Hand-over note, visit to a switch maker's automation group

They assemble small rocker switches by hand and want an automatic assembly machine that takes the loose parts from bulk, builds each switch, tests it and sorts it. We do the design. Their own automation team builds about twelve machines a year for the group's plants. They aim for €40,000 a machine, covering material, bought parts and shop hours.

The switch is fixed:
- Housing 24 × 20 × 14 mm, open on one face, with a 2.5 × 2.5 mm step along each long side of the open rim.
- Two terminals, 14 mm apart, pushed into the back. Each has a 6 × 14 mm foot and is 15 mm tall. Its tab, 4.8 × 0.8 mm to IEC 61210, ends up standing 7 mm out. Seating takes up to 80 N.
- Through the open face: a little grease, a 5 × 16 mm spring, then a 20 × 11 × 10 mm rocker, which snaps in with up to 300 N.

What they need:
- 10 switches a minute, two shifts a day, in a dry indoor hall.
- A switch with a missing terminal or spring, or with no contact, must not reach the good ones. An upside-down housing must not stop the machine.
- Floor space 2.9 × 1.15 m, doors closed. Height no more than 1.65 m, so that supervisors can see across the line.
- Lines get moved. It may come apart for that, but its main part must roll through a 900 mm doorway.
- Total mass no more than 650 kg, because one hall is on an upper floor.
- Supply: 220 V, 50 Hz, single phase, 500 W, and air at 0.5 MPa.
- After an emergency stop, a person must be able to push any moving tool back by hand.

## Design

**What the switch dictates**

Ten a minute leaves 6 s a switch. The terminals enter the back and everything else enters the open face, so each housing has to be turned over once. Setting the terminals from below would avoid that, but the feeding and gripping would then sit under the track, where shavings fall. The housing therefore arrives back up, takes its terminals, is turned, and is finished face up.

The parts are light, so only two forces matter: 80 N on a terminal and 300 N on the rocker.

**A straight line, not a dial**

I need 24 stations at a 54 mm pitch. On a dial that is 24 × 54 / π = 413 mm across. Heads at front and back, with their traverse cylinders, add 267 mm each, and a small bowl beyond each adds 213 mm. That makes 1,373 mm, more than the 1,150 allowed. A straight track leaves the front to the transfer and puts heads and terminal feeders behind it.

The track stands on two steel decks, 100 mm above the top plate. That height clears the 94 mm valve islands hung underneath and keeps the air tubes short.

**Air on every slide**

A camshaft would be fast, but it ties all the tools together, so none could be pushed back alone. Electric axes would need 25 motors and drives, which the cost aim rules out. I use 25 air cylinders and three air grippers.

For the terminals, 80 N at 0.5 MPa needs 160 mm². A 16 mm bore has 201 mm² and gives 100 N. All cylinders but one share this bore.

**Moving housings without pallets**

Pushing the housings along in a row adds up their errors: eleven housings, each 0.1 mm too long, put the last one 1.1 mm out. Pallets would need a return track. Instead, two combs with 24.2 mm pockets each move their section by one pitch.

A comb engages by 20 mm, which takes its tips from 6 mm clear of the housing to 4 mm past the track's centre. It then advances 54 mm on ball guides. At heads 1, 2 and 4, two tapered pins rise beside the housing, 24.1 mm apart, and hold it while the comb withdraws.

Tracks and combs are wear steel of 450 HB, for two-shift running. Past the turnover the tabs hang in a groove 8 mm deep, with 1 mm under them.

**Turning the housing over**

A cylinder on a plain crank cannot give 180 degrees, because it reaches dead centre. A rack and pinion can. Module 4 with 12 teeth needs π × 4 × 12 / 2 = 75.4 mm, inside a 100 mm stroke. Twelve teeth would be undercut, so the profile is shifted by 0.3; the least is (17 − 12) / 17 = 0.29.

The torque is 100 N × 24 mm = 2.4 N·m. The slotted fork weighs about 0.25 kg, centred some 30 mm out, and needs under 0.1 N·m to lift. It stops on a steel anvil at one end and on a rest at the other. Its shaft runs in two 6001 bearings.

**Two tools on one traverse**

Heads 1 and 2 carry a gripper and a punch 75 mm apart, and traverse 75 mm. With the gripper over the terminal nest, the punch is over the track. One slide therefore places a terminal and, once back, drives it home. Head 3 carries two sprung feelers that check both tabs, and stands aside while the fork turns.

**Pressing the rocker**

A 25 mm bore gives only 245 N, so head 4 has a 32 mm compact cylinder: 804 mm² × 0.5 = 402 N. The force goes through a pad on the slide, between the fingers, and bypasses the gripper. One millimetre of stroke is left when the rocker is home.

The press acts 119.5 mm in front of the column's middle, a moment of 48 N·m. Over the column's 280 mm, a 60 × 25 mm aluminium section would let the pad rise 0.3 mm by its own bending. In steel that is 0.1 mm, so this column and its beam are steel and the other heads stay aluminium.

The saddle runs on two guide blocks 44 mm apart. Pressing, the force falls between them; a single block, placed as on the other heads, would carry 402 × 37.5 = 15 N·m in yaw. The force also acts 57 mm to the side of the rail, and the two blocks share that 23 N·m of roll. By estimate the rear one reaches a third of its static rating, still to be checked. The track below has 196 mm between supports and bends less than 0.01 mm.

**Five feeders around the track**

Housings come from the left and rockers from the right, from bowls on free-standing stands, which come away at a doorway. The terminals have a bowl each, behind their heads. One shared bowl would need a dividing gate and curved rails, and one jam would stop both heads.

The spring bowl stands on four rods above the top plate. There it needs no stand on the floor, its rim at 1.47 m is still under the height limit, and its springs fall through a tube of 6 mm bore. In a bend of 45 mm radius, a 16 mm spring needs 16² / (8 × 45) = 0.7 mm of side room, and it has 1 mm.

Each selector drops parts that lie crosswise. Low cams push off housings and rockers whose step is on the wrong side, and a rail keeps only upright terminals. The fixed chutes fall at 30 degrees, and an air jet helps the housings along.

**Made twelve times a year**

At this volume no press tools or moulds pay. Most moving and locating pieces are milled from sawn blocks, plates and most sheet are laser cut, and frames are welded from 40 mm square tube. Bowls are stainless steel, with spun floors and rolled, welded walls.

Only the bowl drives justify patterns, at 24 large and 36 small bases a year, and as many tops. They are sand cast with tapered lugs and 2 mm fillets. The base is iron, so that it stays still, and the top is aluminium, so that it shakes. Each lug takes its leaf spring on either flank, so one casting serves bowls of both hands.

The top plate is 20 mm steel. Another 20 mm would add 1.5 × 0.6 × 0.02 × 7,850 = 141 kg and take the machine to 671 kg.

**Stopping, and sorting out failures**

The red buttons latch. Through a safety relay they cut the feeders, the valves' supply and the air. There are no brakes, and no check valve traps air, so every slide is then free.

A probe finds upside-down housings. The feelers check the terminals, a fibre sees the spring, and two contacts try the switch from tab to tab. The heads pass a failed piece by, and a trap at the end drops it into a bin.

Tubes and leads from the moving heads hang in loops and drop through or behind the decks to the valve islands. The controls sit on one panel in the cabinet, except for the screen on its mast, and the five feeder controllers and the main switch on the left wall. The breaker is behind the doors, where it can't be locked off from outside, so the mains pass the main switch first. Its handle is 0.66 m above the floor and takes a padlock.

**Building and reaching it**

The cabinet comes first, then the wired panel, doors and top plate. Each deck is built on the bench and lowered on to its posts, two of which have spigots that locate it. Head feet are lined up, screwed down, and reamed for dowels together with the top plate, so a head returns to its place after service. Feeders, tubes and leads come last. Castors hang just clear of the floor while the machine stands on its feet.

**Check against the brief**

- Output: met on the motion plan. The moves take 6.6 s, and the last five overlap the next cycle's first five. That leaves 4.7 s, or 12.8 a minute. The bowls' feed rates are to be tested.
- Two shifts: life not shown. At 8 h a shift, ten a minute makes 9,600 cycles a day. The cylinders' and guides' lives, and the leaf springs' fatigue at 55 and 75 Hz, have to be worked out.
- Seating forces: met for the rocker, 402 N for 300. The terminals have 100 N for 80 before seal friction, so that margin is to be tested.
- Sorting: each named fault has its own sensor; to be tested with faulty parts.
- Floor and height: met without the guards, about 2.62 × 1.01 m and 1.47 m.
- Doorway: width met, 0.70 m over the feed rails, with the guards, both side stands and the rear table removed. The castors' load rating is to be checked.
- Mass: open. The estimate is 530 kg without the guards, which leaves 120 kg for them; to be weighed.
- Power: not shown yet. Coils and vibrators take 5 × 60 + 2 × 15 = 330 W, and the 24 V supply, at its full 120 W, draws some 140 W with its losses: 470 W of the 500. The five feeder controllers' own losses come on top, and must be added from their data sheets before release.
- Tools free after a stop: met by the air circuit. But a raised tool may then sink on to a hand. That stays open: the force of each slide's weight must be worked out, and a balance spring added where it could hurt.
- Cost: not costed. Material, bought parts and shop hours must be priced against the €40,000 before release. Air drives, one common bore, stock guides and the absence of press tools serve it.

Weak spots: there is no guard over the slides or the open pinion, so the machine can't be released, nor anyone work beside it, without guarding: clear fixed panels, and doors whose switches trip the safety relay as the red buttons do, all within 2.9 × 1.15 × 1.65 m, and the screen with its red buttons moved outside them, within reach. Their mass and price have still to be worked out against the 650 kg and the €40,000, and the slides' run-on after a door opens measured against a hand's reach. The model doesn't have these changes yet: it still lacks the guards and their door switches, and its screen hasn't been moved. The red buttons have flat caps of 20 × 14 mm; an emergency-stop button to ISO 13850 has a mushroom head that a palm can strike, so they must be exchanged for such buttons. The grippers are timed, not sensed. Bowl tooling has to be tuned with real parts, and the raised bowl's four rods must be checked for sway.

design.py (build123d, millimetres) builds the pieces and their assembly, and ends with product, the parts list, where each made piece names the folder of its shop programs. Part 1 of 6:

FILE: design.py
"""In-line switch assembly machine: five bowl feeders, two comb transfers, a turnover and four air-driven heads."""

import functools
import math
from collections import defaultdict, namedtuple

from build123d import *


UP, DOWN, LEFT, RIGHT, FRONT, BACK = (0, 0, 1), (0, 0, -1), (-1, 0, 0), (1, 0, 0), (0, -1, 0), (0, 1, 0)
PITCHES = {3: 0.5, 4: 0.7, 5: 0.8, 6: 1.0, 8: 1.25, 10: 1.5, 12: 1.75, 16: 2.0}  # ISO 261 coarse
CLEAR = {3: 3.4, 4: 4.5, 5: 5.5, 6: 6.6, 8: 9, 10: 11, 16: 17.5}  # ISO 273 medium
SPOT = {3: 6.5, 4: 8, 5: 10, 6: 11, 8: 15, 10: 18}  # counterbores for ISO 4762
DRILL_POINT = 118

# Cabinet and top plate
TABLE, PLATE_L, PLATE_W, PLATE_T = 800, 1500, 600, 20
TUBE, TUBE_WALL, TUBE_R = 40, 2, 3
CABINET_L, CABINET_W, CABINET_Z0, CABINET_Z1 = 1480, 580, 100, TABLE - PLATE_T
BAY_L, BAY_W, BAY_H = CABINET_L - 2 * TUBE, CABINET_W - 2 * TUBE, CABINET_Z1 - CABINET_Z0 - 2 * TUBE
BAY_Z = CABINET_Z0 + TUBE
SKIN, DOOR_T, DOOR_GAP, PIVOT_IN, PIVOT_BACK = 1.5, 20, 3, 8, 7
DOOR_W, DOOR_H, DOOR_SWING = BAY_L / 2 - 1.5 * DOOR_GAP, BAY_H - 2 * DOOR_GAP - 0.5, 112
DOOR_MID, MAGNET_X = BAY_Z + DOOR_GAP + DOOR_H / 2, -14
PIVOT_X, PIVOT_Y = BAY_L / 2 - DOOR_GAP - PIVOT_IN, -CABINET_W / 2 + PIVOT_BACK
STAY_ARM, STAY_IN, STAY_PIN, STAY_W, STAY_T, PIN_HOLE = 200, 11, (PIVOT_X - 250, 30 - CABINET_W / 2), 15, 3, 6.5  # a slotted stay stops each door
LATCH_X, LATCH_Z = 73, 440
LIP_L, LIP_W, LIP_T, LIP_ROOM = 120, 12, 2, 3  # the left door's lip lies behind the right door, so that one lock holds both
SIDE_W, SIDE_INSET, GLAND_Z, GLAND_D = BAY_W / 2 - 0.5, 3, 570, 32
MAIN_AT, MAIN_HOLE, MAIN_BODY = (80, 520), 22.5, (46, 48)  # the main switch on the front side panel, between the post and the controllers
LOUVRE_L, LOUVRE_W, LOUVRE_H, LOUVRE_PITCH, LOUVRES, LOUVRE_Z = 90, 12, 5, 24, 13, 222
BAR_W, BAR_T, BAR_X, BAR_HOLES = 50, 6, 540, (60, 540)
GUSSET, GUSSET_T, GUSSET_HOLE = 85, 10, 30
PAD_L, PAD_W, PAD_T, PAD_FOOT, PAD_CASTOR = 170, 110, 15, (60, 62), (140, 70)
PLATE_BOLTS = [(i * (BAY_L / 2 - GUSSET_HOLE), j * (BAY_W / 2 - GUSSET_HOLE)) for i in (-1, 1) for j in (-1, 1)]
WINDOWS = [((-560, -400), (-75, 45)), ((370, 520), (-75, 45))]  # under the valve islands, clear of the deck posts
SPARE_CONTROLLER_Y, *CONTROLLER_Y = [-124 + 68 * k for k in range(6)]  # the plate is tapped for a sixth
CONTROLLER_Z, CONTROLLER_EARS, CONTROLLER_PLATE = 650, (-20, 20), ((-160, 262), (628, CABINET_Z1), 4)

# Back panel
PANEL_L, PANEL_H, PANEL_T, PANEL_Y = 1160, 540, 4, BAY_W / 2
DIN_L, DIN_X, DIN_Z, DIN_HOLES = 660, -170, (610, 440, 270), (-315, 0, 315)
AIR_AT, POT_AT, AIR_HOLES = (450, 420), (400, 232), ((-55, 45), (55, 45))
EARTH_AT, FRAME_EARTH, LUG_T = (-500, 195), 15, 2
BOARD_AT, BOARD_L, BOARD_W, BOARD_T, BOARD_LIFT = (270, 610), 100, 70, 1.6, 8
INLET_X, BRANCH_XS, TERMINAL_Y, POLE = -33, [-17 + 17 * k for k in range(4)], -28, 5.08
FUSE_Y, FUSE_PITCH = 13, 22.5
BOARD_HOLES = [(i * 45, j * 30) for i in (-1, 1) for j in (-1, 1)]

# Decks. Heights of everything on them count from the deck's top
DECK, DECK_T, DECK_Y, POST_D = 920, 20, (-170, 100), 25
POST_H = DECK - DECK_T - TABLE
PILOT_D, PILOT_L, DOWEL_D, DOWEL_IN = 16, 4, 5, 10  # two posts with spigots locate each deck, and dowels what stands on it

# The parts of the switch and their track. The housing arrives back up, takes two terminals, is turned over, and takes a spring and a rocker
HOUSING_L, HOUSING_W, HOUSING_H, PLAY = 24, 20, 14, 0.2  # a step of 2.5 x 2.5 runs along each long side of its open rim
TERMINAL_W, TERMINAL_L, TERMINAL_H, TERMINAL_T, TERMINAL_X = 6, 14, 15, 0.8, 7  # a foot with an upright tongue, set so far from the housing's middle
TONGUE_OUT = 7  # the tongue stands out of the housing's back, as a tab 4.8 x 0.8 to IEC 61210
ROCKER_L, ROCKER_W, ROCKER_H, ROCKER_DEPTH = 20, 11, 10, 5  # a step 2 deep runs along each side of its foot; it snaps home so deep in the housing
SPRING_D, SPRING_L, SPRING_SEAT = 5, 16, 5  # it stands so far above the housing's back
PITCH, ENTRY_X = 54, -606
STATION = [ENTRY_X + PITCH * n for n in range(24)]
WORK_X = [STATION[n] for n in (4, 8, 12, 20)]
HEAD_X = [WORK_X[0] - TERMINAL_X, WORK_X[1] + TERMINAL_X, *WORK_X[2:]]
BLOW_X, FLIP_X, GREASE_X, SPRING_X, TEST_X, EXIT_X = (STATION[n] for n in (10, 13, 15, 19, 21, 23))
TRACK_Z, FLOOR, LIP, WALL, STRIP_T = 33, 45, 50, 60, 3
LEAD_IN = (6, 1)  # length and width of the flare where a part enters a slot
TRACK_Y, CHANNEL, STRIP_Y, STRIP_SCREW_Y = (-15, 25), (HOUSING_W + PLAY) / 2, 6, 18
GROOVE_W, GROOVE_Z = 6, FLOOR - TONGUE_OUT - 1  # the tabs' way from the turnover on
SUPPORT_L, SUPPORT_Y, SUPPORT_HOLES, SUPPORT_DOWEL = 44, (-12, 15), [(-14, 7), (14, 7)], (14, -7)
DRAG_AT, CONTACT_Z = (STATION[1] - 6, FLOOR + 4), GROOVE_Z + 4  # the ball that brakes a pushed housing; the contacts that touch the tabs
HAND_DOWN = 0.3  # a part steps down by this at each hand-over
MID = FLOOR + HOUSING_H / 2 + HAND_DOWN

# Ball guides, size 15 miniature: M3 at 40 in the rail, 20 x 25 in the block
RAIL_W, RAIL_H, GUIDE_H, BLOCK_L, BLOCK_W = 15, 10, 16, 42, 32
SHORT, LONG, PRESS_RAIL = 80, 130, 170
RAIL_HOLES = {SHORT: (-20, 20), LONG: (-40, 0, 40), PRESS_RAIL: (-60, -20, 20, 60)}
BLOCK_HOLES = [(i * 10, j * 12.5) for i in (-1, 1) for j in (-1, 1)]

# Round cylinders, 16 bore: nose M10 x 1, rod end M5, ports M5
BARREL_D, BARREL_BASE, NOSE_D, NOSE_PITCH, ROD_OUT, ROD_THREAD, PORT_IN = 18, 46, 10, 1.0, 30, 10, 7
TAIL_D, TAIL_L, ADJUSTER = 10, 14, 26  # the boss on the rear cap; how much longer a stroke adjuster makes that cap
STROKE_OVER = 1  # a stock cylinder's stroke is up to so much longer than its name
PUSH, PULL, PRESS_FORCE, GRIP_FORCE = 100, 86, 402, 34  # N at 0.5 MPa
PUNCH_D, PUNCH_L, PROBE_D, PIN_D, PIN_L, SLIP = 10, 104, 8, 5, 34, 0.04
BUSH_WALL, PUNCH_BUSH_L = 1, 12  # lined bushes to ISO 3547

# Locators: two tapered pins on a yoke rise beside the housing's ends, behind the comb's tips
YOKE_Z, YOKE_T, PIN_GAP, PIN_Y = ROD_OUT - DECK_T, 12, HOUSING_L + 0.1, 7
PIN_SEAT, PIN_TIGHT = 4.5, 0.02
PINS = [(side * (PIN_GAP + PIN_D) / 2, PIN_Y) for side in (-1, 1)]

# Comb transfer
ENGAGE, ENGAGE_RAIL_Y, ENGAGE_BLOCK_Y, ADVANCE_Y, ADVANCE_ROD_Y = 20, -85, -95, -70, -106
SLAB = 10  # plate of the slides
ENGAGE_Z, CARRIER_Z = GUIDE_H, 2 * GUIDE_H + SLAB
ENGAGE_Y, CARRIER_Y, COMB_Y, COMB_T, COMB_SCREW_Y = (-125, -35), (-88, -42), (-60, -16), 6, -51
POCKET_DEPTH, TOOTH_W, TAB_W = 14, 8, 24
BRACKET_W, BRACKET_T, BRACKET_HOLES, BRACKET_CROWN = 34, 12, (-11, 11), 12
PLATE_HOLE_D = 32
LOOM_HOLE, LOOM_HOLE_D, ENTRY_HOLE, STREET_Y = (-48, 54), 25, (-700, -28), 56
Section = namedtuple("Section", "name deck track strip pockets plate engage_rails advance_rails tab supports locators strip_screws comb_screws posts pilots island holes")
LEFT_SECTION = Section(
    "left", deck=(-742, 38), track=(-580, 26), strip=(-580, 26), pockets=range(1, 12), plate=(-530, -4), engage_rails=(-372, -62), advance_rails=(-450, -150),
    tab=-300, supports=(-520, -270, -40), locators=(1, 2), strip_screws=(-570, -440, -310, -120, 6), comb_screws=(-530, -400, -280, -110, -20),
    posts=[(-682, -150), (-271, -150), (-95, -150), (0, -150), (-682, 80), (-240, 80), (0, 80)], pilots=(0, 3), island=-510,
    holes=[(-163, -139), *((x + LOOM_HOLE[0], LOOM_HOLE[1]) for x in HEAD_X[:2])])
RIGHT_SECTION = Section(
    "right", deck=(42, 585), track=(166, 622), strip=(186, 622), pockets=range(14, 23), plate=(135, 575), engage_rails=(172, 430), advance_rails=(262, 505),
    tab=330, supports=(215, 320, 560), locators=(4,), strip_screws=(290, 400, 520, 596), comb_screws=(170, 290, 410, 530),
    posts=[(175, -150), (565, -150), (175, 80), (535, 42)], pilots=(0, 1), island=355,
    holes=[(467, -139), (HEAD_X[3] + LOOM_HOLE[0], LOOM_HOLE[1])])
SECTIONS = (LEFT_SECTION, RIGHT_SECTION)
VALVES, VALVE_PITCH, ISLAND_H, ISLAND_Y, ISLAND_HOLES = 16, 10.5, 94, 0, (-90, 90)

# Entry station
CHUTE_Y, ESCAPE, ENTRY_PUSH, PROBE = -60, 60, 60, 10
ENTRY_XS, ENTRY_YS, SHUTTLE_Z, SHUTTLE_YS, CAP_T = (-24, 26), (-100, 30), 37, (-135, -30), 8
ENTRY_BOLTS, ENTRY_DOWELS, CAP_SCREWS = [(0, -85), (0, 15)], [(16, -75), (16, 15)], [(x, y) for x in (-18, 19) for y in (-90, 21)]
STRIP_OFF = (1.5, 4)  # the chamfer with which a shuttle pushes the next part back
TOWER_H, TOWER_SCREWS = 58, (-10, 10)
PUSH_ROD_L, PUSH_X, ESCAPE_Y = 88, LEFT_SECTION.deck[0], SHUTTLE_YS[1] + ROD_OUT + ESCAPE

# Heads, from their station
TRAVERSE, LIFT, JAW_TRAVEL = 75, 30, 3  # strokes
SLIDE_X = (12, 12 + SLAB)
SADDLE_X = (SLIDE_X[1] + GUIDE_H, SLIDE_X[1] + GUIDE_H + SLAB)
BEAM_X, BEAM_Y, BEAM_Z = (SADDLE_X[1] + GUIDE_H, SADDLE_X[1] + GUIDE_H + 15), (-100, 107), (126, 176)
SADDLE_Y, SADDLE_TOP, PRESS_TOP, ROD_X = (-20, 102), 220, 260, sum(SADDLE_X) / 2
TRAVERSE_Z, BEAM_SCREWS, ABSORBER_Z = sum(BEAM_Z) / 2, (138, 164), 138
LIFT_RAIL_Z, LIFT_BLOCK_Z, SLIDE_W, SLIDE_Z, GRIPPER_Z = 167, 183, 36, 135, 133
GRIPPER_SCREWS = [(-8, 12), (8, 12)]
JAW_Y, JAW_T, JAW_SCREWS, FINGER_TIP, FINGER_SQUEEZE = 7.5, 5, (-18.5, -11.5), -42, 0.4  # the tips come down to 2 above the housing
FINGER_NOTCH, PAD_X, PAD_Y, PAD_H = (14, 14), -7, 7, 10  # room for the rear finger in the cover strip; the pad that presses the rocker
OVERTRAVEL, PAD_GAP = 1, 0.5  # the stroke that is left when the rocker is home; the pad's height over a rocker in its nest
PAD_Z = FLOOR + HOUSING_H - ROCKER_DEPTH + ROCKER_H - OVERTRAVEL  # the pad at the end of the stroke
ROCKER_FLOOR, ROCKER_TIP = PAD_Z - PAD_GAP - ROCKER_H, FINGER_TIP - OVERTRAVEL - PAD_GAP
RAM_L, HOLDER_T, FEELER_OUT = 90, 8, 8  # head 3's two feelers give 2 on a tab
PUNCH_GUIDE_Z, PUNCH_GUIDE_SCREWS, CROWN_SCREWS = (126, 166), (135, 157), (22, 52)
COLUMN_X, COLUMN_Y, COLUMN_SCREWS = (30, 90), (BEAM_Y[1], BEAM_Y[1] + 25), (43, 77)
FOOT_X, FOOT_Y, FOOT_T = (10, 110), (107, 177), 16
FOOT_SCREWS, FOOT_DOWELS = [(x, y) for x in (19, 101) for y in (120, 165)], [(19, 142), (101, 142)]
PRESS_SHORT = 34  # head 4 has no punch, and its saddle and beam are so much shorter
PRESS_BODY, PRESS_L, PRESS_CROWN_T, PRESS_SCREWS = 45, 80, 12, [(i * 17, j * 17) for i in (-1, 1) for j in (-1, 1)]
PRESS_BEAM_X, PRESS_RAIL_Y, PRESS_BLOCKS_Y, PRESS_HEEL = (BEAM_X[0], BEAM_X[0] + 20), 20, (36, 80), (66, BEAM_Z[1] + 4)  # two blocks carry the press

# Terminal feed for heads 1 and 2
NEST_FLOOR, NEST_TOP, NEST_Y, FEED_Y, FEED_SLOT, FEED_Z = 54, WALL, (60, 84), (85, 399), TERMINAL_W + PLAY, 40  # a terminal is set 5 deep into the housing
NEST_BOLTS, NEST_DOWELS, NEST_EYE, STOP_GROOVE = [(0, 66), (0, 78)], [(-8, 72), (8, 72)], NEST_FLOOR + 3, 6  # a groove across the slot gives it a flat end
VIBRATOR_Y, VIBRATOR_POSTS, FEED_SCREW_X, FEED_SCREWS = 225, (-30, 30), 10, (-30, 30)
SPACER_L, SPACER_W, SPACER_HOLES = 34, 20, (-12, 12)

# Turnover: a rack and pinion of module 4
MODULE, TEETH, SHIFT, PRESSURE_ANGLE, BACKLASH = 4, 12, 0.3, 20, 0.2
PINION_Y, PINION_W, HUB_D, HUB_L, SHAFT_D, COLLAR_D, FLAT = -149, 12, 24, 10, 12, 15, 1
RACK_D, RACK_L, RACK_OUT, RACK_GAPS = 20, 180, 10, range(-7, 2)
RACK_TRAVEL = round(math.pi * MODULE * TEETH / 2, 2)
RACK_X = FLIP_X - MODULE * (TEETH / 2 + SHIFT - 1) - RACK_D / 2
BEARING_YS, BEARING_D, BEARING_W, PILLOW_W, PILLOW_T, PILLOW_HOLES = (-118, 28), 28, 8, 40, 15, (-13, 13)  # bearing 6001
FORK_HALF, FORK_H, FORK_HUB, FORK_Y, FORK_BRIDGE = 14, 11, 14, (CHANNEL + HAND_DOWN, 24), 8
FORK_GAP, FORK_LEAD = (-7.5, 7), (4, 1)  # floor and roof from the shaft's axis: a housing steps down into the fork, and down out of it
PLUNGERS, REST_Y = [(-PITCH + side * 9, 8) for side in (-1, 1)], 18  # over the housing's rear rim
ANVIL_D, ANVIL_H, ANVIL_SCREWS, BUSH_D = 80, 32, [(-16, -26), (16, -26)], 25

# Spring shuttle, rocker guide, reject trap, blow-off arm and grease holder, each from its station
SPRING_STROKE, SPRING_Z, SPRING_FLOOR, SPRING_XS, SPRING_POST = 20, 70, 78, (-78, 16), (-30, 44)
SPRING_TOP, SPRING_RELIEF, SPRING_CAP_T = SPRING_FLOOR + SPRING_L - 1, 2.5, 16  # the shortest spring stands out of the shuttle, the longest passes under the cap
SPRING_CAP_SCREWS = [(x, y) for x in (-50, 8) for y in (-11, 11)]
EYE_Z, EYE_T, EYE_SCREWS = FLOOR + SPRING_SEAT + SPRING_L - 1, 6, [(-5, 42), (5, 42)]  # a fibre looks at the spring's top
ROCKER_Z, ROCKER_WALL, ROCKER_NEST, ROCKER_SLOT, ROCKER_POSTS = 49, PAD_Z, ROCKER_FLOOR + 6, ROCKER_W + 2 * PLAY, (45, 85)
CROSS, CROSS_X, CROSS_XS, CROSS_YS = 30, 107, (91, 126), (-14, 38)  # a shuttle takes one rocker across from the chute to the pusher
ROCKER_PUSH, PUSHER_L, ROCKER_HEAD, ROOF_X = 125, 30, 71, 28  # the pusher ends its stroke a play short of the nested rocker
ROCKER_XS, CROSS_END = (-20, ROCKER_L / 2 + PLAY + ROCKER_PUSH + PUSHER_L + ROD_OUT), CROSS + CROSS_YS[1] + ROD_OUT
ROCKER_ROD_Z, CROSS_ROD_Z, ROCKER_FOOT, ROCKER_BOLTS = ROCKER_FLOOR + ROCKER_H / 2, 61, 186, [(168, 55), (180, 55)]
TRAP, GATE_XS, GATE_YS, GATE_Z, GATE_SCREWS, EXIT_SCREWS = 30, (-40, 28), (-27, 88), 15, [(-27, -7), (-27, 17)], (-10, 10)
GATE_HOLE = ((-17, 17), (-22, 14))  # a switch passes however it tumbles
EXIT_L, EXIT_W, EXIT_H, EXIT_SLOPE, BIN = 300, 70, 40, 20, (60, 150, 95)
BLOW_Y, BLOW_POST, BLOW_TOP, BLOW_ARM_Z, BLOW_SCREWS = (-116, -106), (30, 58), 180, 168, (-7, 7)
GREASE_T, GREASE_SCREWS = 8, [(-8, STRIP_SCREW_Y), (8, STRIP_SCREW_Y)]

# Chutes. All fall at one slope
SLOPE, CHUTE_R, CHUTE_RIM, TUNNEL_H, COVER_T = 30, 150, 7, 15, 2
CHUTE_YS, MOUTH_DROP, MOUTH_LEAD = (-12, 19), 0.5, (12, 2)  # a tunnel is wider than its outlet shakes, lies lower, and has a flared roof
CHUTE_FOOT, CHUTE_BOLTS, JET_RUN = (-36, ENTRY_XS[0]), [(-30, -4), (-30, 10)], 36
ROCKER_R, ROCKER_END, ROCKER_TUNNEL, ROCKER_SIDE, RED_FROM = 60, CROSS_XS[1] + 3, ROCKER_H + 1.5, 7.2, 50
Outlet = namedtuple("Outlet", "flat run w")  # a bowl's outlet runs level, curves down and runs on
LONG_OUTLET, SHORT_OUTLET = Outlet(100, 110, HOUSING_W + 1.4), Outlet(35, 85, ROCKER_W + 1.2)  # straight in plan
OUTLET_R, OUTLET_H, OUTLET_T, SHAKE_GAP = 120, 16, 2, 2
SPOUT_L, SPRING_SPOUT_L, SPOUT_W, SPOUT_H, SPOUT_BLOCK = 80, 55, 10, 10, (18, 20)
FUNNEL_D, BRACE_DROP, BRACE_W, BRACE_T = 9, 32, 6, 3
SPRING_TUBE_BORE = 6  # the springs fall through a tube of 8 x 6
SPRING_TUBE_R = 45  # its bend is wide enough for a spring to slide round

# Bowl drives, from the top of what they stand on
Drive = namedtuple("Drive", "r base top leaf feet hertz")
LARGE_DRIVE = Drive(r=138, base=80, top=236, leaf=3, feet=(45, 135, 225, 315), hertz=55)
SMALL_DRIVE = Drive(r=117, base=65, top=203, leaf=2, feet=(60, 180, 300), hertz=75)
BUFFER_D, BUFFER_H, BUFFER_IN, SPIGOT_H, SPIGOT_IN, DRIVE_TOP_T, DRIVE_COVER_T, COVER_PLAY = 40, 35, 28, 14, 6, 14, 1, 0.2
LEAN, LEAF_W, LEAF_END, LUG_H, LUG_L, LUG_IN, LUG_HOLE, LUG_STAGGER, CLAMP_T = 20, 30, 12, 32, 44, 42, 18, 7, 6
HANDS = (1, -1)  # each lug takes a leaf on either flank, for a bowl that feeds to the left or to the right
LUG_ANGLES, COVER_ANGLES, LEAD_ANGLE, LEAD_Z = (90, 210, 330), (0, 120, 240), 160, 55
COIL_L, COIL_W, COIL_H, COIL_GAP, ARMATURE_H, COIL_HOLES, ARMATURE_HOLES = 76, 48, 70, 1, 15, (-31, 31), (-20, 20)
COIL_SEAT, COVE = (80, 34, 14), 2  # length, width, corner; the castings' fillets
CONE_H, CONE_FLAT, CONE_RIM, BOWL_T, TWIST, WASHER_T = 13, 25, 22, 1.5, 0.2, 2.5
SEAT_R, RIM_SCREW_R, RIM_ANGLES = 108, 117, (30, 150, 270)  # a bowl on a large drive lies flat from SEAT_R out, and three screws there take its torque

# Bowls: radius inside the top wall, height, height of the outlet, width and turns of the top spiral
Bowl = namedtuple("Bowl", "r h exit track turns")
LARGE_BOWL, TALL_BOWL, SMALL_BOWL = Bowl(208, 162, 104, 20, 0.5), Bowl(140, 160, 96, 12, 2.25), Bowl(105, 85, 50, 8, 1.75)
STEPS = [(155, 0, 50), (180, 50, 82)]  # the large bowl's lower walls: radius, from, to
RAMP_ENDS, RAMP_TURNS = (305, 320), (0.9, 0.75)  # the angles at which the lower ramps reach their ledges
LANDING_W, LANDING_GUIDE = 32, (90, 10)  # each ends on a landing, where a straight guide leads the housings out on to the ledge
SPIRAL_T, NOTCH, LOW_WALL, RIM_RISE = 2, (0, 38), -24, 47  # angles from the outlet; the large bowl's rim is cut down at the front, and rises again
DIP_FROM, DIP = 14, 4  # the tall bowl's outlet already falls where it passes the wall

# Tooling of the bowls, in degrees before the outlet. The top spiral ends on a level selector. A wiper sweeps off what stands too high.
# The selector then narrows to a ledge, from which a part that lies crosswise falls. There a low cam pushes off a housing or rocker whose step
# isn't underneath, and a rail holds a terminal by its upright tongue while one that lies on its side falls
SELECTOR, NARROW = 70, (54, 48, 14, 6)  # its start; where it narrows, and where it widens again
WIPER_L, WIPER_H, WIPER_AT, WIPER_TURN, WIPER_GAP = 40, 16, 66, 30, 0.5
HOUSING_LEDGE, ROCKER_LEDGE, SPRING_LEDGE, TERMINAL_LEDGES, TERMINAL_STEP = 11.3, 6.6, 4.5, (4.5, 2.4), (32, 29)
CAM_AT, CAM_T, HOUSING_CAM, ROCKER_CAM = 28, 2, 2.3, 1.8
TONGUE_RAIL, TONGUE_GAP, TONGUE_RAIL_W, ROOF_Z = (40, 34, 6), 6, 4, TERMINAL_H + 0.6  # its start, the end of its lead-in, its end
Pan = namedtuple("Pan", "bowl r off h")  # return pans: radius, distance of its centre, height
LARGE_PAN, TALL_PAN, SMALL_PAN = Pan(LARGE_BOWL, 190, 42, 24), Pan(TALL_BOWL, 95, 115, 66), Pan(SMALL_BOWL, 80, 85, 52)
# Angle and height of each pan. Its window into the bowl lies between two turns of the track, with a sill that still guides the parts
PANS, WINDOW = {"large": [(200, 84)], "tall": [(335, 70), (100, 88)], "raised": [(178, 26)], "rear": [(80, 21)]}, (12, 15)

# Stands, platform and screen
STAND, STAND_T, STAND_LEG, STAND_RAIL, PLUG_T = 380, 6, 728, 165, 15
LEFT_STAND, RIGHT_STAND = (-1110, 130, 800), (1060, 232, 830)
LARGE_TRACK_R, TALL_TRACK_R, SMALL_TRACK_R = (bowl.r + HAND_DOWN - w / 2 for bowl, w in (  # an outlet's outer side stands back from the bowl's wall
    (LARGE_BOWL, LONG_OUTLET.w), (TALL_BOWL, SHORT_OUTLET.w), (SMALL_BOWL, SPOUT_W - 2 * BOWL_T)))
LEFT_BOWL, RIGHT_BOWL = (-1127, CHUTE_Y + LARGE_TRACK_R), (1015, TRAVERSE + CROSS + TALL_TRACK_R)
REAR_BOWLS = [(HEAD_X[0] - SMALL_TRACK_R, FEED_Y[1] + SHAKE_GAP + SPOUT_L), (HEAD_X[1] + SMALL_TRACK_R, FEED_Y[1] + SHAKE_GAP + SPOUT_L)]
REAR_STAND = ((REAR_BOWLS[0][0] + REAR_BOWLS[1][0]) / 2, REAR_BOWLS[0][1] + 25, DECK + NEST_FLOOR - SMALL_BOWL.exit - SMALL_DRIVE.top)
REAR_STAND_L, REAR_LEG = 720, 640
RAISED_BOWL, PLATFORM_Z, PLATFORM_D, PLATFORM_T, STUD_L = (279, 200), 1171, 300, 12, 420
PLATFORM_RODS = [(i * 80, j * 80) for i in (-1, 1) for j in (-1, 1)]
SCREEN_AT, SCREEN_Z, SCREEN_W, SCREEN_D, SCREEN_T = (-620, 208), 1210, 270, 110, 2
SCREEN_FACE, SCREEN_TILT, SCREEN_APRON = 174, 18, 46
DISPLAY_AT, DISPLAY_CUT, BUTTONS = (-19, 86), (192, 138), [(105, 34), (105, 83), (105, 132)]
MAST_D, MAST_WALL, FLANGE_D, FLANGE_T, FLANGE_HOLES = 45, 3, 80, 6, [(i * 23, j * 23) for i in (-1, 1) for j in (-1, 1)]
BACK_SCREWS, BACK_LIP, CLINCH_HOLE = (30, 180), 18, 5.4

ALU, STEEL, SHEET, INOX = "aluminium 6061-T6", "mild steel S235", "steel DC01", "stainless steel 304"
C45, IRON = "steel C45", "cast iron"
GREY, TEAL, BLACK = "#c4c5bd paint", "#1f6f82 paint", "#1c1c1e paint"
ANODISED, PLATED, POLISHED = "anodised aluminium", "nickel", "polished stainless steel"


# ---------------------------------------------------------------- modelling helpers

PIECES, NOTES = {}, {"features": [], "holes": True}


def sin(degrees):
    return math.sin(math.radians(degrees))


def cos(degrees):
    return math.cos(math.radians(degrees))


def polar(r, degrees):
    return r * cos(degrees), r * sin(degrees)


def span(size, middle=0):
    return middle - size / 2, middle + size / 2


def against(way):
    return tuple(-v for v in way)


def facing(point, way, x_dir=None):
    return Location(Plane(origin=point, x_dir=x_dir, z_dir=way))


def piece(name, entry):
    """Gives a piece its name and entry. make() gives its solid, make(False) the solid before drilling, and make.features its holes, flanges and rolls."""
    def register(build):
        @functools.cache
        def make(holes=True):
            NOTES.update(features=[], holes=holes)
            shape = build()
            make.features = NOTES["features"]
            return shape
        make.name, make.entry = name, entry
        return make
    return register


def made(name, material, finish, **more):
    return piece(name, {"folder": name.lower().replace(" ", "_"), "material": material, "finish": finish, **more})


def bought(name, sold_as, finish=None, grams=None, threads=None, **more):
    given = {"bought": sold_as, "finish": finish, "grams": grams, "threads": threads, **more}
    return piece(name, {key: value for key, value in given.items() if value})


def thread(male, d, start, way, length, pitch=None):
    return {"male": male, "d": d, "pitch": pitch or PITCHES[d], "from": list(start), "to": list(Vector(start) + Vector(way) * length)}


def outline(points):
    """A face through corners (u, v), or (u, v, radius) where they are rounded."""
    corners, runs = [Vector(p[0], p[1]) for p in points], []
    for k, (point, corner) in enumerate(zip(points, corners)):
        a, b = (corners[k - 1] - corner).normalized(), (corners[(k + 1) % len(corners)] - corner).normalized()
        r, half = point[2] if len(point) > 2 else 0, math.acos(max(-1, min(1, a.dot(b)))) / 2
        back = r / math.tan(half)
        runs.append((corner + a * back, corner + (a + b).normalized() * (r / math.sin(half) - r), corner + b * back) if r else (corner,))
    edges = []
    for run, following in zip(runs, runs[1:] + runs[:1]):
        edges += [Edge.make_three_point_arc(*run)] if len(run) == 3 else []
        edges += [Edge.make_line(run[-1], following[0])] if (run[-1] - following[0]).length > 1e-6 else []
    return Face(Wire(edges))


def corners(us, vs, r=0):
    return [(us[0], vs[0], r), (us[1], vs[0], r), (us[1], vs[1], r), (us[0], vs[1], r)]


def prism(points, along, reach, mode=Mode.ADD):
    """An outline extruded along "x" (drawn in y, z), "y" (in x, z) or "z" (in x, y)."""
    plane, way = {"x": (Plane.YZ.offset(reach[0]), RIGHT), "y": (Plane.XZ.offset(-reach[0]), BACK), "z": (Plane.XY.offset(reach[0]), UP)}[along]
    extrude(plane * outline(points), reach[1] - reach[0], dir=way, mode=mode)


def block(xs, ys, zs, mode=Mode.ADD, r=0):
    prism(corners(xs, ys, r), "z", zs, mode)


def pocket(xs, ys, zs, r=0):
    block(xs, ys, zs, Mode.SUBTRACT, r)


def round_bar(d, length, point=(0, 0, 0), way=UP, mode=Mode.ADD):
    with Locations(facing(point, way)):
        Cylinder(d / 2, length, align=(Align.CENTER, Align.CENTER, Align.MIN), mode=mode)


def hexagon(across, zs, mode=Mode.ADD):
    prism([polar(across / 2 / cos(30), 60 * k) for k in range(6)], "z", zs, mode)


def turned(profile):
    """A profile of (radius, z) revolved about z."""
    NOTES["features"].append({"kind": "profile", "points": profile})
    revolve(Plane.XZ * outline(profile), Axis.Z)


def bore(kind, profile, points, way, **sizes):
    """Holes that open toward way, from a profile of (radius, depth)."""
    NOTES["features"] += [{"kind": kind, "at": tuple(p), "way": tuple(way), **sizes} for p in points]
    if NOTES["holes"]:
        steps = [(0, 0), *profile] + ([(0, profile[-1][1])] if profile[-1][0] else [])
        cutter = Solid.revolve(Plane.XZ * outline([(r, -depth) for r, depth in steps]), 360, Axis.Z)
        with Locations(*[facing(p, way) for p in points]):
            add(cutter, mode=Mode.SUBTRACT)


def point_length(d):
    return d / 2 / math.tan(math.radians(DRILL_POINT / 2))


def drilled(d, points, way, depth, kind="drill"):
    bore(kind, [(d / 2, 0), (d / 2, depth)], points, way, d=d, depth=depth)


def reamed(d, points, way, depth, blind=False):
    core = d - 0.2
    rest = [(core / 2, depth), (0, depth + point_length(core))] if blind else []
    bore("ream", [(d / 2, 0), (d / 2, depth), *rest], points, way, d=d, depth=depth, floor=depth if blind else None)


def dowel_holes(points):
    """In the underside of a piece that stands on a deck."""
    reamed(DOWEL_D, [(x, y, 0) for x, y in points], DOWN, DOWEL_IN + 3, blind=True)


def funnel(d, mouth, points, way, depth):
    """Drilled holes with a countersink of 60 degrees."""
    bore("drill", [(mouth / 2, 0), (d / 2, (mouth - d) * cos(30)), (d / 2, depth)], points, way, d=d, depth=depth, mouth=mouth)


def cleared(m, points, way, depth, sunk=0):
    """Clearance holes for screws of size m, counterbored so deep."""
    steps = [(SPOT[m] / 2, 0), (SPOT[m] / 2, sunk), (CLEAR[m] / 2, sunk)] if sunk else [(CLEAR[m] / 2, 0)]
    bore("drill", [*steps, (CLEAR[m] / 2, depth)], points, way, d=CLEAR[m], depth=depth, spot=SPOT.get(m), sunk=sunk)


def tapped(m, points, way, depth, blind=False, pitch=None):
    pitch = pitch or PITCHES[m]
    core, floor = round(m - pitch + 0.01, 1), depth + 2 * pitch
    rest = [(core / 2, depth), (core / 2, floor), (0, floor + point_length(core))] if blind else []
    bore("tap", [(m / 2, 0), (m / 2, depth), *rest], points, way, d=m, depth=depth, pitch=pitch, core=core, floor=floor if blind else None)


def nose_hole(point, way, depth):
    tapped(NOSE_D, [point], way, depth, pitch=NOSE_PITCH)


def rod_hole(point, way):
    tapped(5, [point], way, ROD_THREAD + 1.5, blind=True)


def blank(face, t):
    """The flat part of a sheet piece, lying on z = 0."""
    NOTES["features"].append({"kind": "blank", "face": face, "t": t})
    extrude(face, t, dir=UP)


def disc(d, at=(0, 0)):
    return Face(Wire.make_circle(d / 2, Plane.XY.shift_origin((*at, 0))))


def flange(start, end, t, legs, cut_back=(0, 0)):
    """Folds the blank up along its edge start-end, the metal lying to the left. legs: (angle, inside radius, straight length)."""
    NOTES["features"].append({"kind": "flange", "start": start, "end": end, "legs": legs, "cut_back": cut_back})
    edge = Vector(end) - Vector(start)
    frame, width = Plane(origin=(*start, 0), x_dir=-edge, z_dir=UP).location * Pos(-edge.length, 0, 0), edge.length
    for k, (angle, r, length) in enumerate(legs):
        section = Plane.XZ * outline(corners((0, width), (0, t)))
        add(frame * Solid.revolve(section, angle, Axis((0, 0, r + t), RIGHT)))
        frame = frame * Pos(0, 0, r + t) * Rot(angle, 0, 0) * Pos(0, 0, -r - t)
        first, last = cut_back if k == len(legs) - 1 else (0, 0)
        if length:
            add(frame * Solid.extrude(outline([(0, 0), (width, 0), (width - first, length), (last, length)]), (0, 0, t)))
        frame = frame * Pos(0, length, 0)


def rolled(r, t, h, start, sweep=None, cuts=(), slants=()):
    """A strip rolled about z from the angle start; closed, with a welded seam, if no sweep is given.
    cuts: (from angle, to angle, from z, to z). slants: (from angle, to angle, z), where the rim rises from z to its full height."""
    closed, sweep = sweep is None, sweep or 360 - math.degrees(0.2 / r)
    NOTES["features"].append({"kind": "roll", "r": r, "t": t, "h": h, "start": start, "sweep": sweep, "closed": closed, "cuts": cuts, "slants": slants})
    revolve(Rot(0, 0, start) * (Plane.XZ * outline(corners((r, r + t), (0, h)))), Axis.Z, sweep)
    for a, b, z0, z1 in cuts:
        revolve(Rot(0, 0, a) * (Plane.XZ * outline(corners((r - 1, r + t + 1), (z0, z1)))), Axis.Z, b - a, mode=Mode.SUBTRACT)
    for a, b, z in slants:
        climb = (h - z) / (b - a)
        path = Edge.make_helix(360 * climb, h - z + 2 * climb, r, (0, 0, z - climb))
        cutter = Solid.sweep(Plane.XZ * outline(corners((r - 1, r + t + 1), (z - climb, h + 1))), path, is_frenet=True)
        add(Rot(0, 0, a - 1) * cutter, mode=Mode.SUBTRACT)


def arc_band(r, inner):
    """A flat strip along the inside of a wall of radius r. inner: (angle, width) at the corners of its inner edge; equal widths are joined by an arc."""
    def along(radius, a, b):
        return Edge.make_three_point_arc(*(polar(radius, angle) for angle in (a, (a + b) / 2, b)))
    ends = [inner[0], inner[-1]]
    edges = [along(r, ends[0][0], ends[1][0]), *(Edge.make_line(polar(r, a), polar(r - w, a)) for a, w in ends)]
    edges += [along(r - w, a, b) if w == v else Edge.make_line(polar(r - w, a), polar(r - v, b)) for (a, w), (b, v) in zip(inner, inner[1:])]
    return Face(Wire(edges))


def sawn(length, **section):
    """A length of stock along z."""
    NOTES["features"].append({"kind": "saw", "length": length, "section": section})
    if section["type"] in ("round", "tube"):
        round_bar(section["d"], length)
        if section["type"] == "tube":
            round_bar(section["d"] - 2 * section["wall"], length, mode=Mode.SUBTRACT)
        return
    w, h, wall = section["w"], section["h"], section.get("wall")
    if section["type"] == "rect":
        block(span(w), span(h), (0, length))
    elif section["type"] == "channel":
        block(span(w), (0, h), (0, length))
        pocket(span(w - 2 * wall), (wall, h), (0, length))
    else:
        block(span(w), span(h), (0, length), r=section["r"])
        pocket(span(w - 2 * wall), span(h - 2 * wall), (0, length), section["r"] - wall)


# ---------------------------------------------------------------- cabinet, stands and screen

def square_tube(length, pins=()):
    with BuildPart() as tube:
        sawn(length, type="box", w=TUBE, h=TUBE, wall=TUBE_WALL, r=TUBE_R)
        for wall in (TUBE / 2, TUBE_WALL - TUBE / 2) if pins else ():
            drilled(6, [(y + (CABINET_W - TUBE) / 2, wall, x + length / 2) for x, y in pins], BACK, TUBE_WALL)
    return tube.part


@made("Cabinet post", STEEL, GREY)
def make_cabinet_post():
    return square_tube(CABINET_Z1 - CABINET_Z0)


@made("Door rail", STEEL, GREY)
def make_door_rail():
    return square_tube(BAY_L, pins=[(i * x, y) for i in (-1, 1) for x, y in ((PIVOT_X, PIVOT_Y), STAY_PIN)])


@made("Rear rail", STEEL, GREY)
def make_rear_rail():
    return square_tube(BAY_L)


@made("Cross rail", STEEL, GREY)
def make_cross_rail():
    return square_tube(BAY_W)


def upright_bar(holes_x, heights):
    with BuildPart() as bar:
        blank(outline(corners(span(BAR_W), (0, BAY_H))), BAR_T)
        tapped(6, [(holes_x, y, BAR_T) for y in heights], UP, BAR_T)
    return bar.part


@made("Panel bar", STEEL, GREY)
def make_panel_bar():
    return upright_bar(0, (FRAME_EARTH, *BAR_HOLES))


@made("Mullion", STEEL, GREY)
def make_mullion():
    return upright_bar(MAGNET_X, BAR_HOLES)


@made("Corner gusset", STEEL, GREY)
def make_corner_gusset():
    with BuildPart() as gusset:
        blank(outline([(0, 0), (GUSSET, 0), (GUSSET, 10), (10, GUSSET), (0, GUSSET)]), GUSSET_T)
        tapped(10, [(GUSSET_HOLE, GUSSET_HOLE, GUSSET_T)], UP, GUSSET_T)
    return gusset.part


@made("Foot pad", STEEL, GREY)
def make_foot_pad():
    with BuildPart() as pad:
        blank(outline(corners((0, PAD_L), (0, PAD_W), TUBE_R)), PAD_T)
        tapped(16, [(*PAD_FOOT, PAD_T)], UP, PAD_T)
        tapped(12, [(*PAD_CASTOR, PAD_T)], UP, PAD_T)
    return pad.part


def side_panel(gland):
    side = Plane.XZ * outline([(-LOUVRE_L / 2, 0), (LOUVRE_L / 2, 0), (LOUVRE_L / 2 - LOUVRE_H, LOUVRE_H), (LOUVRE_H - LOUVRE_L / 2, LOUVRE_H)])
    slope = Plane.YZ * outline([(-LOUVRE_W / 2, 0), (LOUVRE_W / 2, 0), (-LOUVRE_W / 2, LOUVRE_H)])
    hood = Solid.extrude(Pos(0, -LOUVRE_W, 0) * side, (0, 2 * LOUVRE_W, 0)) & Solid.extrude(Pos(-LOUVRE_L, 0, 0) * slope, (2 * LOUVRE_L, 0, 0))
    rows = [LOUVRE_Z - BAY_Z + LOUVRE_PITCH * k for k in range(LOUVRES)]
    with BuildPart() as panel:
        blank(outline(corners(span(SIDE_W), (0, BAY_H))), SKIN)
        with Locations(*[(0, y, SKIN) for y in rows]):
            add(hood)
        with Locations(*[(0, y, 0) for y in rows]):
            add(hood, mode=Mode.SUBTRACT)
        if gland:
            drilled(GLAND_D, [(0, GLAND_Z - BAY_Z, SKIN)], UP, SKIN)
        else:
            drilled(MAIN_HOLE, [(*MAIN_AT, SKIN)], UP, SKIN)
    return panel.part


@made("Side panel", SHEET, GREY)
def make_side_panel():
    return side_panel(gland=True)


@made("Front side panel", SHEET, GREY)
def make_front_side_panel():
    return side_panel(gland=False)


def plain_sheet(length, width, t):
    with BuildPart() as sheet:
        blank(outline(corners(span(length), span(width))), t)
    return sheet.part


@made("Rear panel", SHEET, GREY)
def make_rear_panel():
    return plain_sheet(BAY_L, BAY_H, SKIN)


@made("Floor panel", SHEET, GREY)
def make_floor_panel():
    return plain_sheet(BAY_L, BAY_W, SKIN)


@made("Controller plate", STEEL, GREY)
def make_controller_plate():
    ys, zs, t = CONTROLLER_PLATE
    with BuildPart() as plate:
        blank(outline(corners(ys, (0, zs[1] - zs[0]), 3)), t)
        tapped(4, [(y + ear, CONTROLLER_Z - 10 - zs[0], t) for y in (SPARE_CONTROLLER_Y, *CONTROLLER_Y) for ear in CONTROLLER_EARS], UP, t)
    return plate.part


def tray(length, width, depth, t, face=None, short=0):
    """A pan with four flanges and open corners; the left flange is shorter by short."""
    xs, ys, leg = span(length - 4 * t), span(width - 4 * t), [(90, t, depth - 2 * t)]
    blank(outline(corners(xs, ys)) - face if face else outline(corners(xs, ys)), t)
    flange((xs[0], ys[0]), (xs[1], ys[0]), t, leg)
    flange((xs[1], ys[1]), (xs[0], ys[1]), t, leg)
    flange((xs[1], ys[0]), (xs[1], ys[1]), t, leg)
    flange((xs[0], ys[1]), (xs[0], ys[0]), t, [(90, t, depth - short - 2 * t)])


def door(side, cut=None):
    with BuildPart() as leaf:
        tray(DOOR_W, DOOR_H, DOOR_T, SKIN, cut, LIP_ROOM * (side > 0))
        for way in (FRONT, BACK):
            drilled(PIN_HOLE, [(side * (DOOR_W / 2 - PIVOT_IN), way[1] * DOOR_H / 2, PIVOT_BACK)], way, SKIN)
        drilled(4.1, [(side * (DOOR_W / 2 - PIVOT_IN - STAY_ARM), DOOR_H / 2, STAY_IN)], BACK, SKIN)
    return leaf.part


@made("Left door", SHEET, GREY)
def make_left_door():
    return door(-1)


@made("Right door", SHEET, GREY)
def make_right_door():
    return door(1, disc(19.5, (LATCH_X - (DOOR_W + DOOR_GAP) / 2, DOOR_MID - LATCH_Z)))


@made("Door lip", SHEET, GREY)
def make_door_lip():
    return plain_sheet(LIP_W, LIP_L, LIP_T)


def stay_line(swing):
    """The right door's stay at that swing: its rivet, and the way from there to the pin in the sill."""
    rivet = Vector(PIVOT_X, PIVOT_Y) + Vector(-STAY_ARM, STAY_IN - PIVOT_BACK).rotate(Axis.Z, swing)
    return rivet, Vector(STAY_PIN) - rivet


@made("Door stay", STEEL, "zinc steel")
def make_door_stay():
    near, far = stay_line(0)[1].length - 8, stay_line(DOOR_SWING)[1].length + 3
    with BuildPart() as stay:
        slot = outline(corners((near, far), span(PIN_HOLE), PIN_HOLE / 2 - 0.05))
        blank(outline(corners((-STAY_W / 2, far + 8), span(STAY_W), STAY_W / 2 - 0.5)) - slot, STAY_T)
        drilled(4.2, [(0, 0, STAY_T)], UP, STAY_T)
    return stay.part


@made("Door washer", "acetal (POM)", "black plastic")
def make_door_washer():
    with BuildPart() as washer:
        blank(disc(13) - disc(PIN_HOLE), DOOR_GAP)
    return washer.part


@made("Back panel", STEEL, "zinc steel")
def make_back_panel():
    def at(x, z):
        return x, z - BAY_Z - BAY_H / 2, PANEL_T
    with BuildPart() as panel:
        blank(outline(corners(span(PANEL_L), span(PANEL_H), 5)), PANEL_T)
        cleared(6, [at(*EARTH_AT), *(at(i * BAR_X, BAY_Z + z) for i in (-1, 1) for z in BAR_HOLES)], UP, PANEL_T)
        tapped(4, [at(DIN_X + x, z) for x in DIN_HOLES for z in DIN_Z] + [at(u + x, v + z) for u, v in (AIR_AT, POT_AT) for x, z in AIR_HOLES], UP, PANEL_T)
        tapped(3, [at(BOARD_AT[0] + x, BOARD_AT[1] + z) for x, z in BOARD_HOLES], UP, PANEL_T)
    return panel.part


@made("Supply board", "FR4", "green")
def make_supply_board():
    with BuildPart() as board:
        block(span(BOARD_L), span(BOARD_W), (0, BOARD_T))
        drilled(3.2, [(x, y, BOARD_T) for x, y in BOARD_HOLES], UP, BOARD_T)
        drilled(2.7, [(x - POLE / 2, FUSE_Y - FUSE_PITCH / 2, BOARD_T) for x in BRANCH_XS], UP, BOARD_T)
    return board.part


VIBRATOR_FEET = [(x + side, VIBRATOR_Y) for x in HEAD_X[:2] for side in VIBRATOR_POSTS]
FIBRE_HOLES = [(ENTRY_HOLE[0] + 25, ENTRY_HOLE[1]), *((HEAD_X[n] - 66, 200) for n in (0, 1, 3))]
GREASE_HOLE = (GREASE_X - 28, 210)
PILOT_POSTS = [section.posts[k] for section in SECTIONS for k in section.pilots]


@made("Top plate", STEEL, "chrome")
def make_top_plate():
    def top(points, origin=(0, 0)):
        return [(origin[0] + x, origin[1] + y, PLATE_T) for x, y in points]
    face = outline(corners(span(PLATE_L), span(PLATE_W), 3))
    with BuildPart() as plate:
        blank(face - [outline(corners(xs, ys, 10)) for xs, ys in WINDOWS] - [disc(PLATE_HOLE_D, p) for p in (*FIBRE_HOLES, GREASE_HOLE, SCREEN_AT)], PLATE_T)
        cleared(10, top(PLATE_BOLTS), UP, PLATE_T, 10.5)
        cleared(8, top([*LEFT_SECTION.posts, *RIGHT_SECTION.posts, *VIBRATOR_FEET]), UP, PLATE_T)
        drilled(PILOT_D, top(PILOT_POSTS), UP, PILOT_L + 0.5, "seat")
        tapped(6, [p for x in HEAD_X for p in top(FOOT_SCREWS, (x, 0))], UP, PLATE_T)
        reamed(6, [p for x in HEAD_X for p in top(FOOT_DOWELS, (x, 0))], UP, PLATE_T)
        tapped(16, top(PLATFORM_RODS, RAISED_BOWL), UP, PLATE_T)
        tapped(5, top(FLANGE_HOLES, SCREEN_AT), UP, PLATE_T)
        nose_hole((RACK_X, PINION_Y, PLATE_T), UP, PLATE_T)
    return plate.part


@made("Stand leg", STEEL, GREY)
def make_stand_leg():
    return square_tube(STAND_LEG)


@made("Stand rail", STEEL, GREY)
def make_stand_rail():
    return square_tube(STAND - 2 * TUBE)


@made("Table leg", STEEL, GREY)
def make_table_leg():
    return square_tube(REAR_LEG)


@made("Table rail", STEEL, GREY)
def make_table_rail():
    return square_tube(REAR_STAND_L - 2 * TUBE)


@made("Leg plug", STEEL, GREY)
def make_leg_plug():
    with BuildPart() as plug:
        blank(outline(corners(span(TUBE), span(TUBE), TUBE_R)), PLUG_T)
        tapped(16, [(0, 0, PLUG_T)], UP, PLUG_T)
    return plug.part


def buffer_places(drive, at=(0, 0)):
    return [(at[0] + x, at[1] + y) for x, y in (polar(drive.r - BUFFER_IN, a) for a in drive.feet)]


def stand_top(length, stand, drive, bowls):
    with BuildPart() as top:
        blank(outline(corners(span(length), span(STAND), TUBE_R)), STAND_T)
        cleared(8, [(x - stand[0], y - stand[1], STAND_T) for at in bowls for x, y in buffer_places(drive, at)], UP, STAND_T)
    return top.part


@made("Left stand top", STEEL, GREY)
def make_left_stand_top():
    return stand_top(STAND, LEFT_STAND, LARGE_DRIVE, [LEFT_BOWL])


@made("Right stand top", STEEL, GREY)
def make_right_stand_top():
    return stand_top(STAND, RIGHT_STAND, LARGE_DRIVE, [RIGHT_BOWL])


@made("Table top", STEEL, GREY)
def make_table_top():
    return stand_top(REAR_STAND_L, REAR_STAND, SMALL_DRIVE, REAR_BOWLS)


@made("Platform", ALU, ANODISED)
def make_platform():
    with BuildPart() as platform:
        blank(disc(PLATFORM_D), PLATFORM_T)
        cleared(16, [(x, y, PLATFORM_T) for x, y in PLATFORM_RODS], UP, PLATFORM_T)
        cleared(8, [(x, y, PLATFORM_T) for x, y in buffer_places(SMALL_DRIVE)], UP, PLATFORM_T)
    return platform.part


@made("Screen mast", STEEL, "chrome")
def make_screen_mast():
    with BuildPart() as mast:
        sawn(SCREEN_Z - TABLE - 2 * FLANGE_T, type="tube", d=MAST_D, wall=MAST_WALL)
    return mast.part


def mast_ring(bore_d, holes):
    with BuildPart() as ring:
        blank(disc(FLANGE_D) - disc(bore_d), FLANGE_T)
        holes(5, [(x, y, FLANGE_T) for x, y in FLANGE_HOLES], UP, FLANGE_T)
    return ring.part


@made("Mast flange", STEEL, "chrome")
def make_mast_flange():
    return mast_ring(MAST_D - 2 * MAST_WALL, cleared)


@made("Nut ring", STEEL, GREY)
def make_nut_ring():
    return mast_ring(46, tapped)


# The screen box seen from its side, from its lower front corner: where the sloping face starts and ends, and the top
BEND = 2 * SCREEN_T
FACE_FOOT = (BEND * (1 - cos(SCREEN_TILT)), BEND + SCREEN_APRON + BEND * sin(SCREEN_TILT))
FACE_HEAD = (FACE_FOOT[0] + SCREEN_FACE * sin(SCREEN_TILT), FACE_FOOT[1] + SCREEN_FACE * cos(SCREEN_TILT))
SCREEN_H = FACE_HEAD[1] + BEND * (1 - sin(SCREEN_TILT))
SCREEN_FRONT = SCREEN_AT[1] - SCREEN_D / 2
FACE_FRAME = facing((0, *FACE_HEAD), (0, cos(SCREEN_TILT), -sin(SCREEN_TILT)), RIGHT)

@made("Screen shell", SHEET, GREY)
def make_screen_shell():
    xs, t = span(SCREEN_W), SCREEN_T
    window = outline(corners(span(DISPLAY_CUT[0], DISPLAY_AT[0]), span(DISPLAY_CUT[1], DISPLAY_AT[1]), 1))
    inside, down = FACE_FRAME.inverse(), (0, cos(SCREEN_TILT), sin(SCREEN_TILT))
    with BuildPart() as shell:
        blank(outline(corners(xs, (0, SCREEN_FACE))) - window - [disc(16.2, p) for p in BUTTONS], t)
        flange((xs[1], SCREEN_FACE), (xs[0], SCREEN_FACE), t, [(SCREEN_TILT, t, SCREEN_APRON), (90, t, SCREEN_D - BEND)])
        flange((xs[0], 0), (xs[1], 0), t, [(90 - SCREEN_TILT, t, SCREEN_D - FACE_HEAD[0] - BEND * cos(SCREEN_TILT))])
        drilled(24, [(inside * Pos(0, SCREEN_D / 2, 0)).position], down, t)
        cleared(5, [(inside * Pos(x, SCREEN_D / 2 + y, 0)).position for x, y in FLANGE_HOLES], down, t)
    return shell.part


def screen_side(hand):
    t, slope = SCREEN_T, sin(SCREEN_TILT) / cos(SCREEN_TILT)
    knee, rear, top = BEND + SCREEN_APRON + t * math.tan(math.radians(SCREEN_TILT / 2)), SCREEN_D - BEND, SCREEN_H - t
    points = [(t, t, t), (rear, t, 0), (rear, top, 0), (t + (top - knee) * slope, top, t), (t, knee, t)]
    edge = [(hand * rear, t + 1), (hand * rear, top - 1)][::hand]
    with BuildPart() as side:
        blank(outline([(hand * u, v, r) for u, v, r in points][::hand]), t)
        flange(*edge, t, [(90, t, BACK_LIP - BEND)])
        drilled(CLINCH_HOLE, [(hand * SCREEN_D, v, BACK_LIP - 7) for v in BACK_SCREWS], (hand, 0, 0), t)
    return side.part


@made("Screen left side", SHEET, GREY)
def make_screen_left_side():
    return screen_side(1)


@made("Screen right side", SHEET, GREY)
def make_screen_right_side():
    return screen_side(-1)


BACK_HOLES = [(i * (SCREEN_W / 2 - BACK_LIP + 7), v) for i in (-1, 1) for v in BACK_SCREWS]


@made("Screen back", SHEET, GREY)
def make_screen_back():
    with BuildPart() as back:
        blank(outline(corners(span(SCREEN_W), (0, round(SCREEN_H)), 2)), SCREEN_T)
        cleared(4, [(x, v, SCREEN_T) for x, v in BACK_HOLES], UP, SCREEN_T)
    return back.part


# ---------------------------------------------------------------- bowl feeders

def leaf_seats(drive):
    """Heights of a leaf's two screws, and the width of the lugs there."""
    low, high = drive.base + SPIGOT_H + LUG_HOLE, drive.top - DRIVE_TOP_T - LUG_HOLE
    return low, high, ((high - low) * sin(LEAN) - drive.leaf) / cos(LEAN)


def leaf_frame(drive, angle, hand, upper=False):
    """A leaf's seat on its lug: z points out of the seat, y along the leaf to its other end."""
    low, high, width = leaf_seats(drive)
    turn = 1 if upper else -1
    seat = (drive.r - LUG_IN + hand * LUG_STAGGER, turn * hand * width / 2, high if upper else low)
    return Rot(0, 0, angle) * facing(seat, (0, turn * hand * cos(LEAN), -turn * sin(LEAN)), (hand, 0, 0))


def lug_halves(drive):
    """Half a lug's width at its foot and at its crest."""
    half, taper = leaf_seats(drive)[2] / 2, sin(LEAN) / cos(LEAN)
    return half + LUG_HOLE * taper, half - (LUG_H - LUG_HOLE) * taper


def lugs(drive, root, way, stock=0):
    """Three lugs that grow from the height root, up (1) or down (-1); their flanks are the leaves' seats."""
    (foot, crest), r = (half + stock for half in lug_halves(drive)), drive.r - LUG_IN
    sections = [outline(corners(span(LUG_L + 2, r), (-foot, foot))).moved(Pos(0, 0, root)), outline(corners(span(LUG_L, r), (-crest, crest))).moved(Pos(0, 0, root + way * LUG_H))]
    with PolarLocations(0, 3, LUG_ANGLES[0]):
        add(Solid.make_loft([s.outer_wire() for s in sections], True))


def coves(casting, z):
    """Fillets round all that stands on a casting's face at the height z."""
    faces = casting.faces().filter_by(Plane.XY).filter_by_position(Axis.Z, z - 0.1, z + 0.1)
    fillet([edge for face in faces for wire in face.inner_wires() for edge in wire.edges()], COVE)


def coil_boss(deck, seat):
    extrude(Pos(0, 0, deck) * outline(corners(span(COIL_SEAT[0]), span(COIL_SEAT[1]), COIL_SEAT[2])), seat - deck, dir=UP, taper=1.2)


def leaf_holes(drive, upper, lift):
    for frame in (Pos(0, 0, -lift) * leaf_frame(drive, a, hand, upper) for a in LUG_ANGLES for hand in HANDS):
        tapped(8, [frame.position], Plane(frame).z_dir, 14, blind=True)


def coil_seat(drive):
    return drive.top - DRIVE_TOP_T - ARMATURE_H - COIL_GAP - COIL_H


def drive_base(drive):
    rim, deck, seat, spigot = drive.base - BUFFER_H, drive.base + SPIGOT_H - BUFFER_H, coil_seat(drive) - BUFFER_H, drive.r - SPIGOT_IN - COVER_PLAY
    with BuildPart() as base:
        turned([(0, 0), (drive.r, 0), (drive.r - 1, rim), (spigot, rim), (spigot, deck), (0, deck)])
        coil_boss(deck, seat)
        lugs(drive, deck, 1)
        coves(base, deck)
        tapped(8, [(x, y, 0) for x, y in buffer_places(drive)], DOWN, 18, blind=True)
        drilled(CLEAR[8], [(*polar(drive.r - LUG_IN, a - 60), deck) for a in LUG_ANGLES], UP, deck)  # vents
        tapped(6, [(x, 0, seat) for x in COIL_HOLES], UP, 14, blind=True)
        for a in COVER_ANGLES:
            tapped(4, [(*polar(spigot, a), rim + SPIGOT_H / 2)], (*polar(1, a), 0), 9, blind=True)
        leaf_holes(drive, False, BUFFER_H)
    return base.part


def rim_screws(drive):
    return [polar(RIM_SCREW_R, a) for a in RIM_ANGLES] if drive is LARGE_DRIVE else []


def drive_top(drive):
    with BuildPart() as top:
        turned([(0, -DRIVE_TOP_T), (drive.r - 12.5, -DRIVE_TOP_T), (drive.r - 12, 0), (0, 0)])
        lugs(drive, -DRIVE_TOP_T, -1)
        coves(top, -DRIVE_TOP_T)
        tapped(10, [(0, 0, 0)], UP, DRIVE_TOP_T)
        tapped(6, [(x, 0, 0) for x in ARMATURE_HOLES] + level(rim_screws(drive), 0), UP, DRIVE_TOP_T)
        leaf_holes(drive, True, drive.top)
    return top.part


def leaf(drive):
    low, high, width = leaf_seats(drive)
    reach = (high - low) * cos(LEAN) + width * sin(LEAN)
    with BuildPart() as spring:
        blank(outline(corners(span(LEAF_W), (-LEAF_END, reach + LEAF_END), 2)), drive.leaf)
        cleared(8, [(0, y, drive.leaf) for y in (0, reach)], UP, drive.leaf)
    return spring.part


def drive_cover(drive):
    r = drive.r - SPIGOT_IN
    with BuildPart() as cover:
        rolled(r, DRIVE_COVER_T, drive.top - 9 - drive.base, 90)
        for a in COVER_ANGLES:
            drilled(CLEAR[4], [(*polar(r + DRIVE_COVER_T, a), SPIGOT_H / 2)], (*polar(1, a), 0), 2 * DRIVE_COVER_T)
        drilled(12.5, [(*polar(r + DRIVE_COVER_T, LEAD_ANGLE), LEAD_Z)], (*polar(1, LEAD_ANGLE), 0), 2 * DRIVE_COVER_T)
    return cover.part


@made("Large drive base", IRON, BLACK)
def make_large_drive_base():
    return drive_base(LARGE_DRIVE)


@made("Small drive base", IRON, BLACK)
def make_small_drive_base():
    return drive_base(SMALL_DRIVE)


@made("Large drive top", "aluminium A356", BLACK)
def make_large_drive_top():
    return drive_top(LARGE_DRIVE)


@made("Small drive top", "aluminium A356", BLACK)
def make_small_drive_top():
    return drive_top(SMALL_DRIVE)


@made("Large leaf spring", "spring steel", "blackened steel")
def make_large_leaf_spring():
    return leaf(LARGE_DRIVE)


@made("Small leaf spring", "spring steel", "blackened steel")
def make_small_leaf_spring():
    return leaf(SMALL_DRIVE)


@made("Large drive cover", INOX, POLISHED)
def make_large_drive_cover():
    return drive_cover(LARGE_DRIVE)


@made("Small drive cover", INOX, POLISHED)
def make_small_drive_cover():
    return drive_cover(SMALL_DRIVE)


@made("Leaf clamp", C45, "blackened steel")
def make_leaf_clamp():
    with BuildPart() as clamp:
        turned([(CLEAR[8] / 2, 0), (LEAF_END - 0.5, 0), (LEAF_END, 0.5), (LEAF_END, CLAMP_T - 1), (LEAF_END - 1, CLAMP_T), (CLEAR[8] / 2, CLAMP_T)])
    return clamp.part
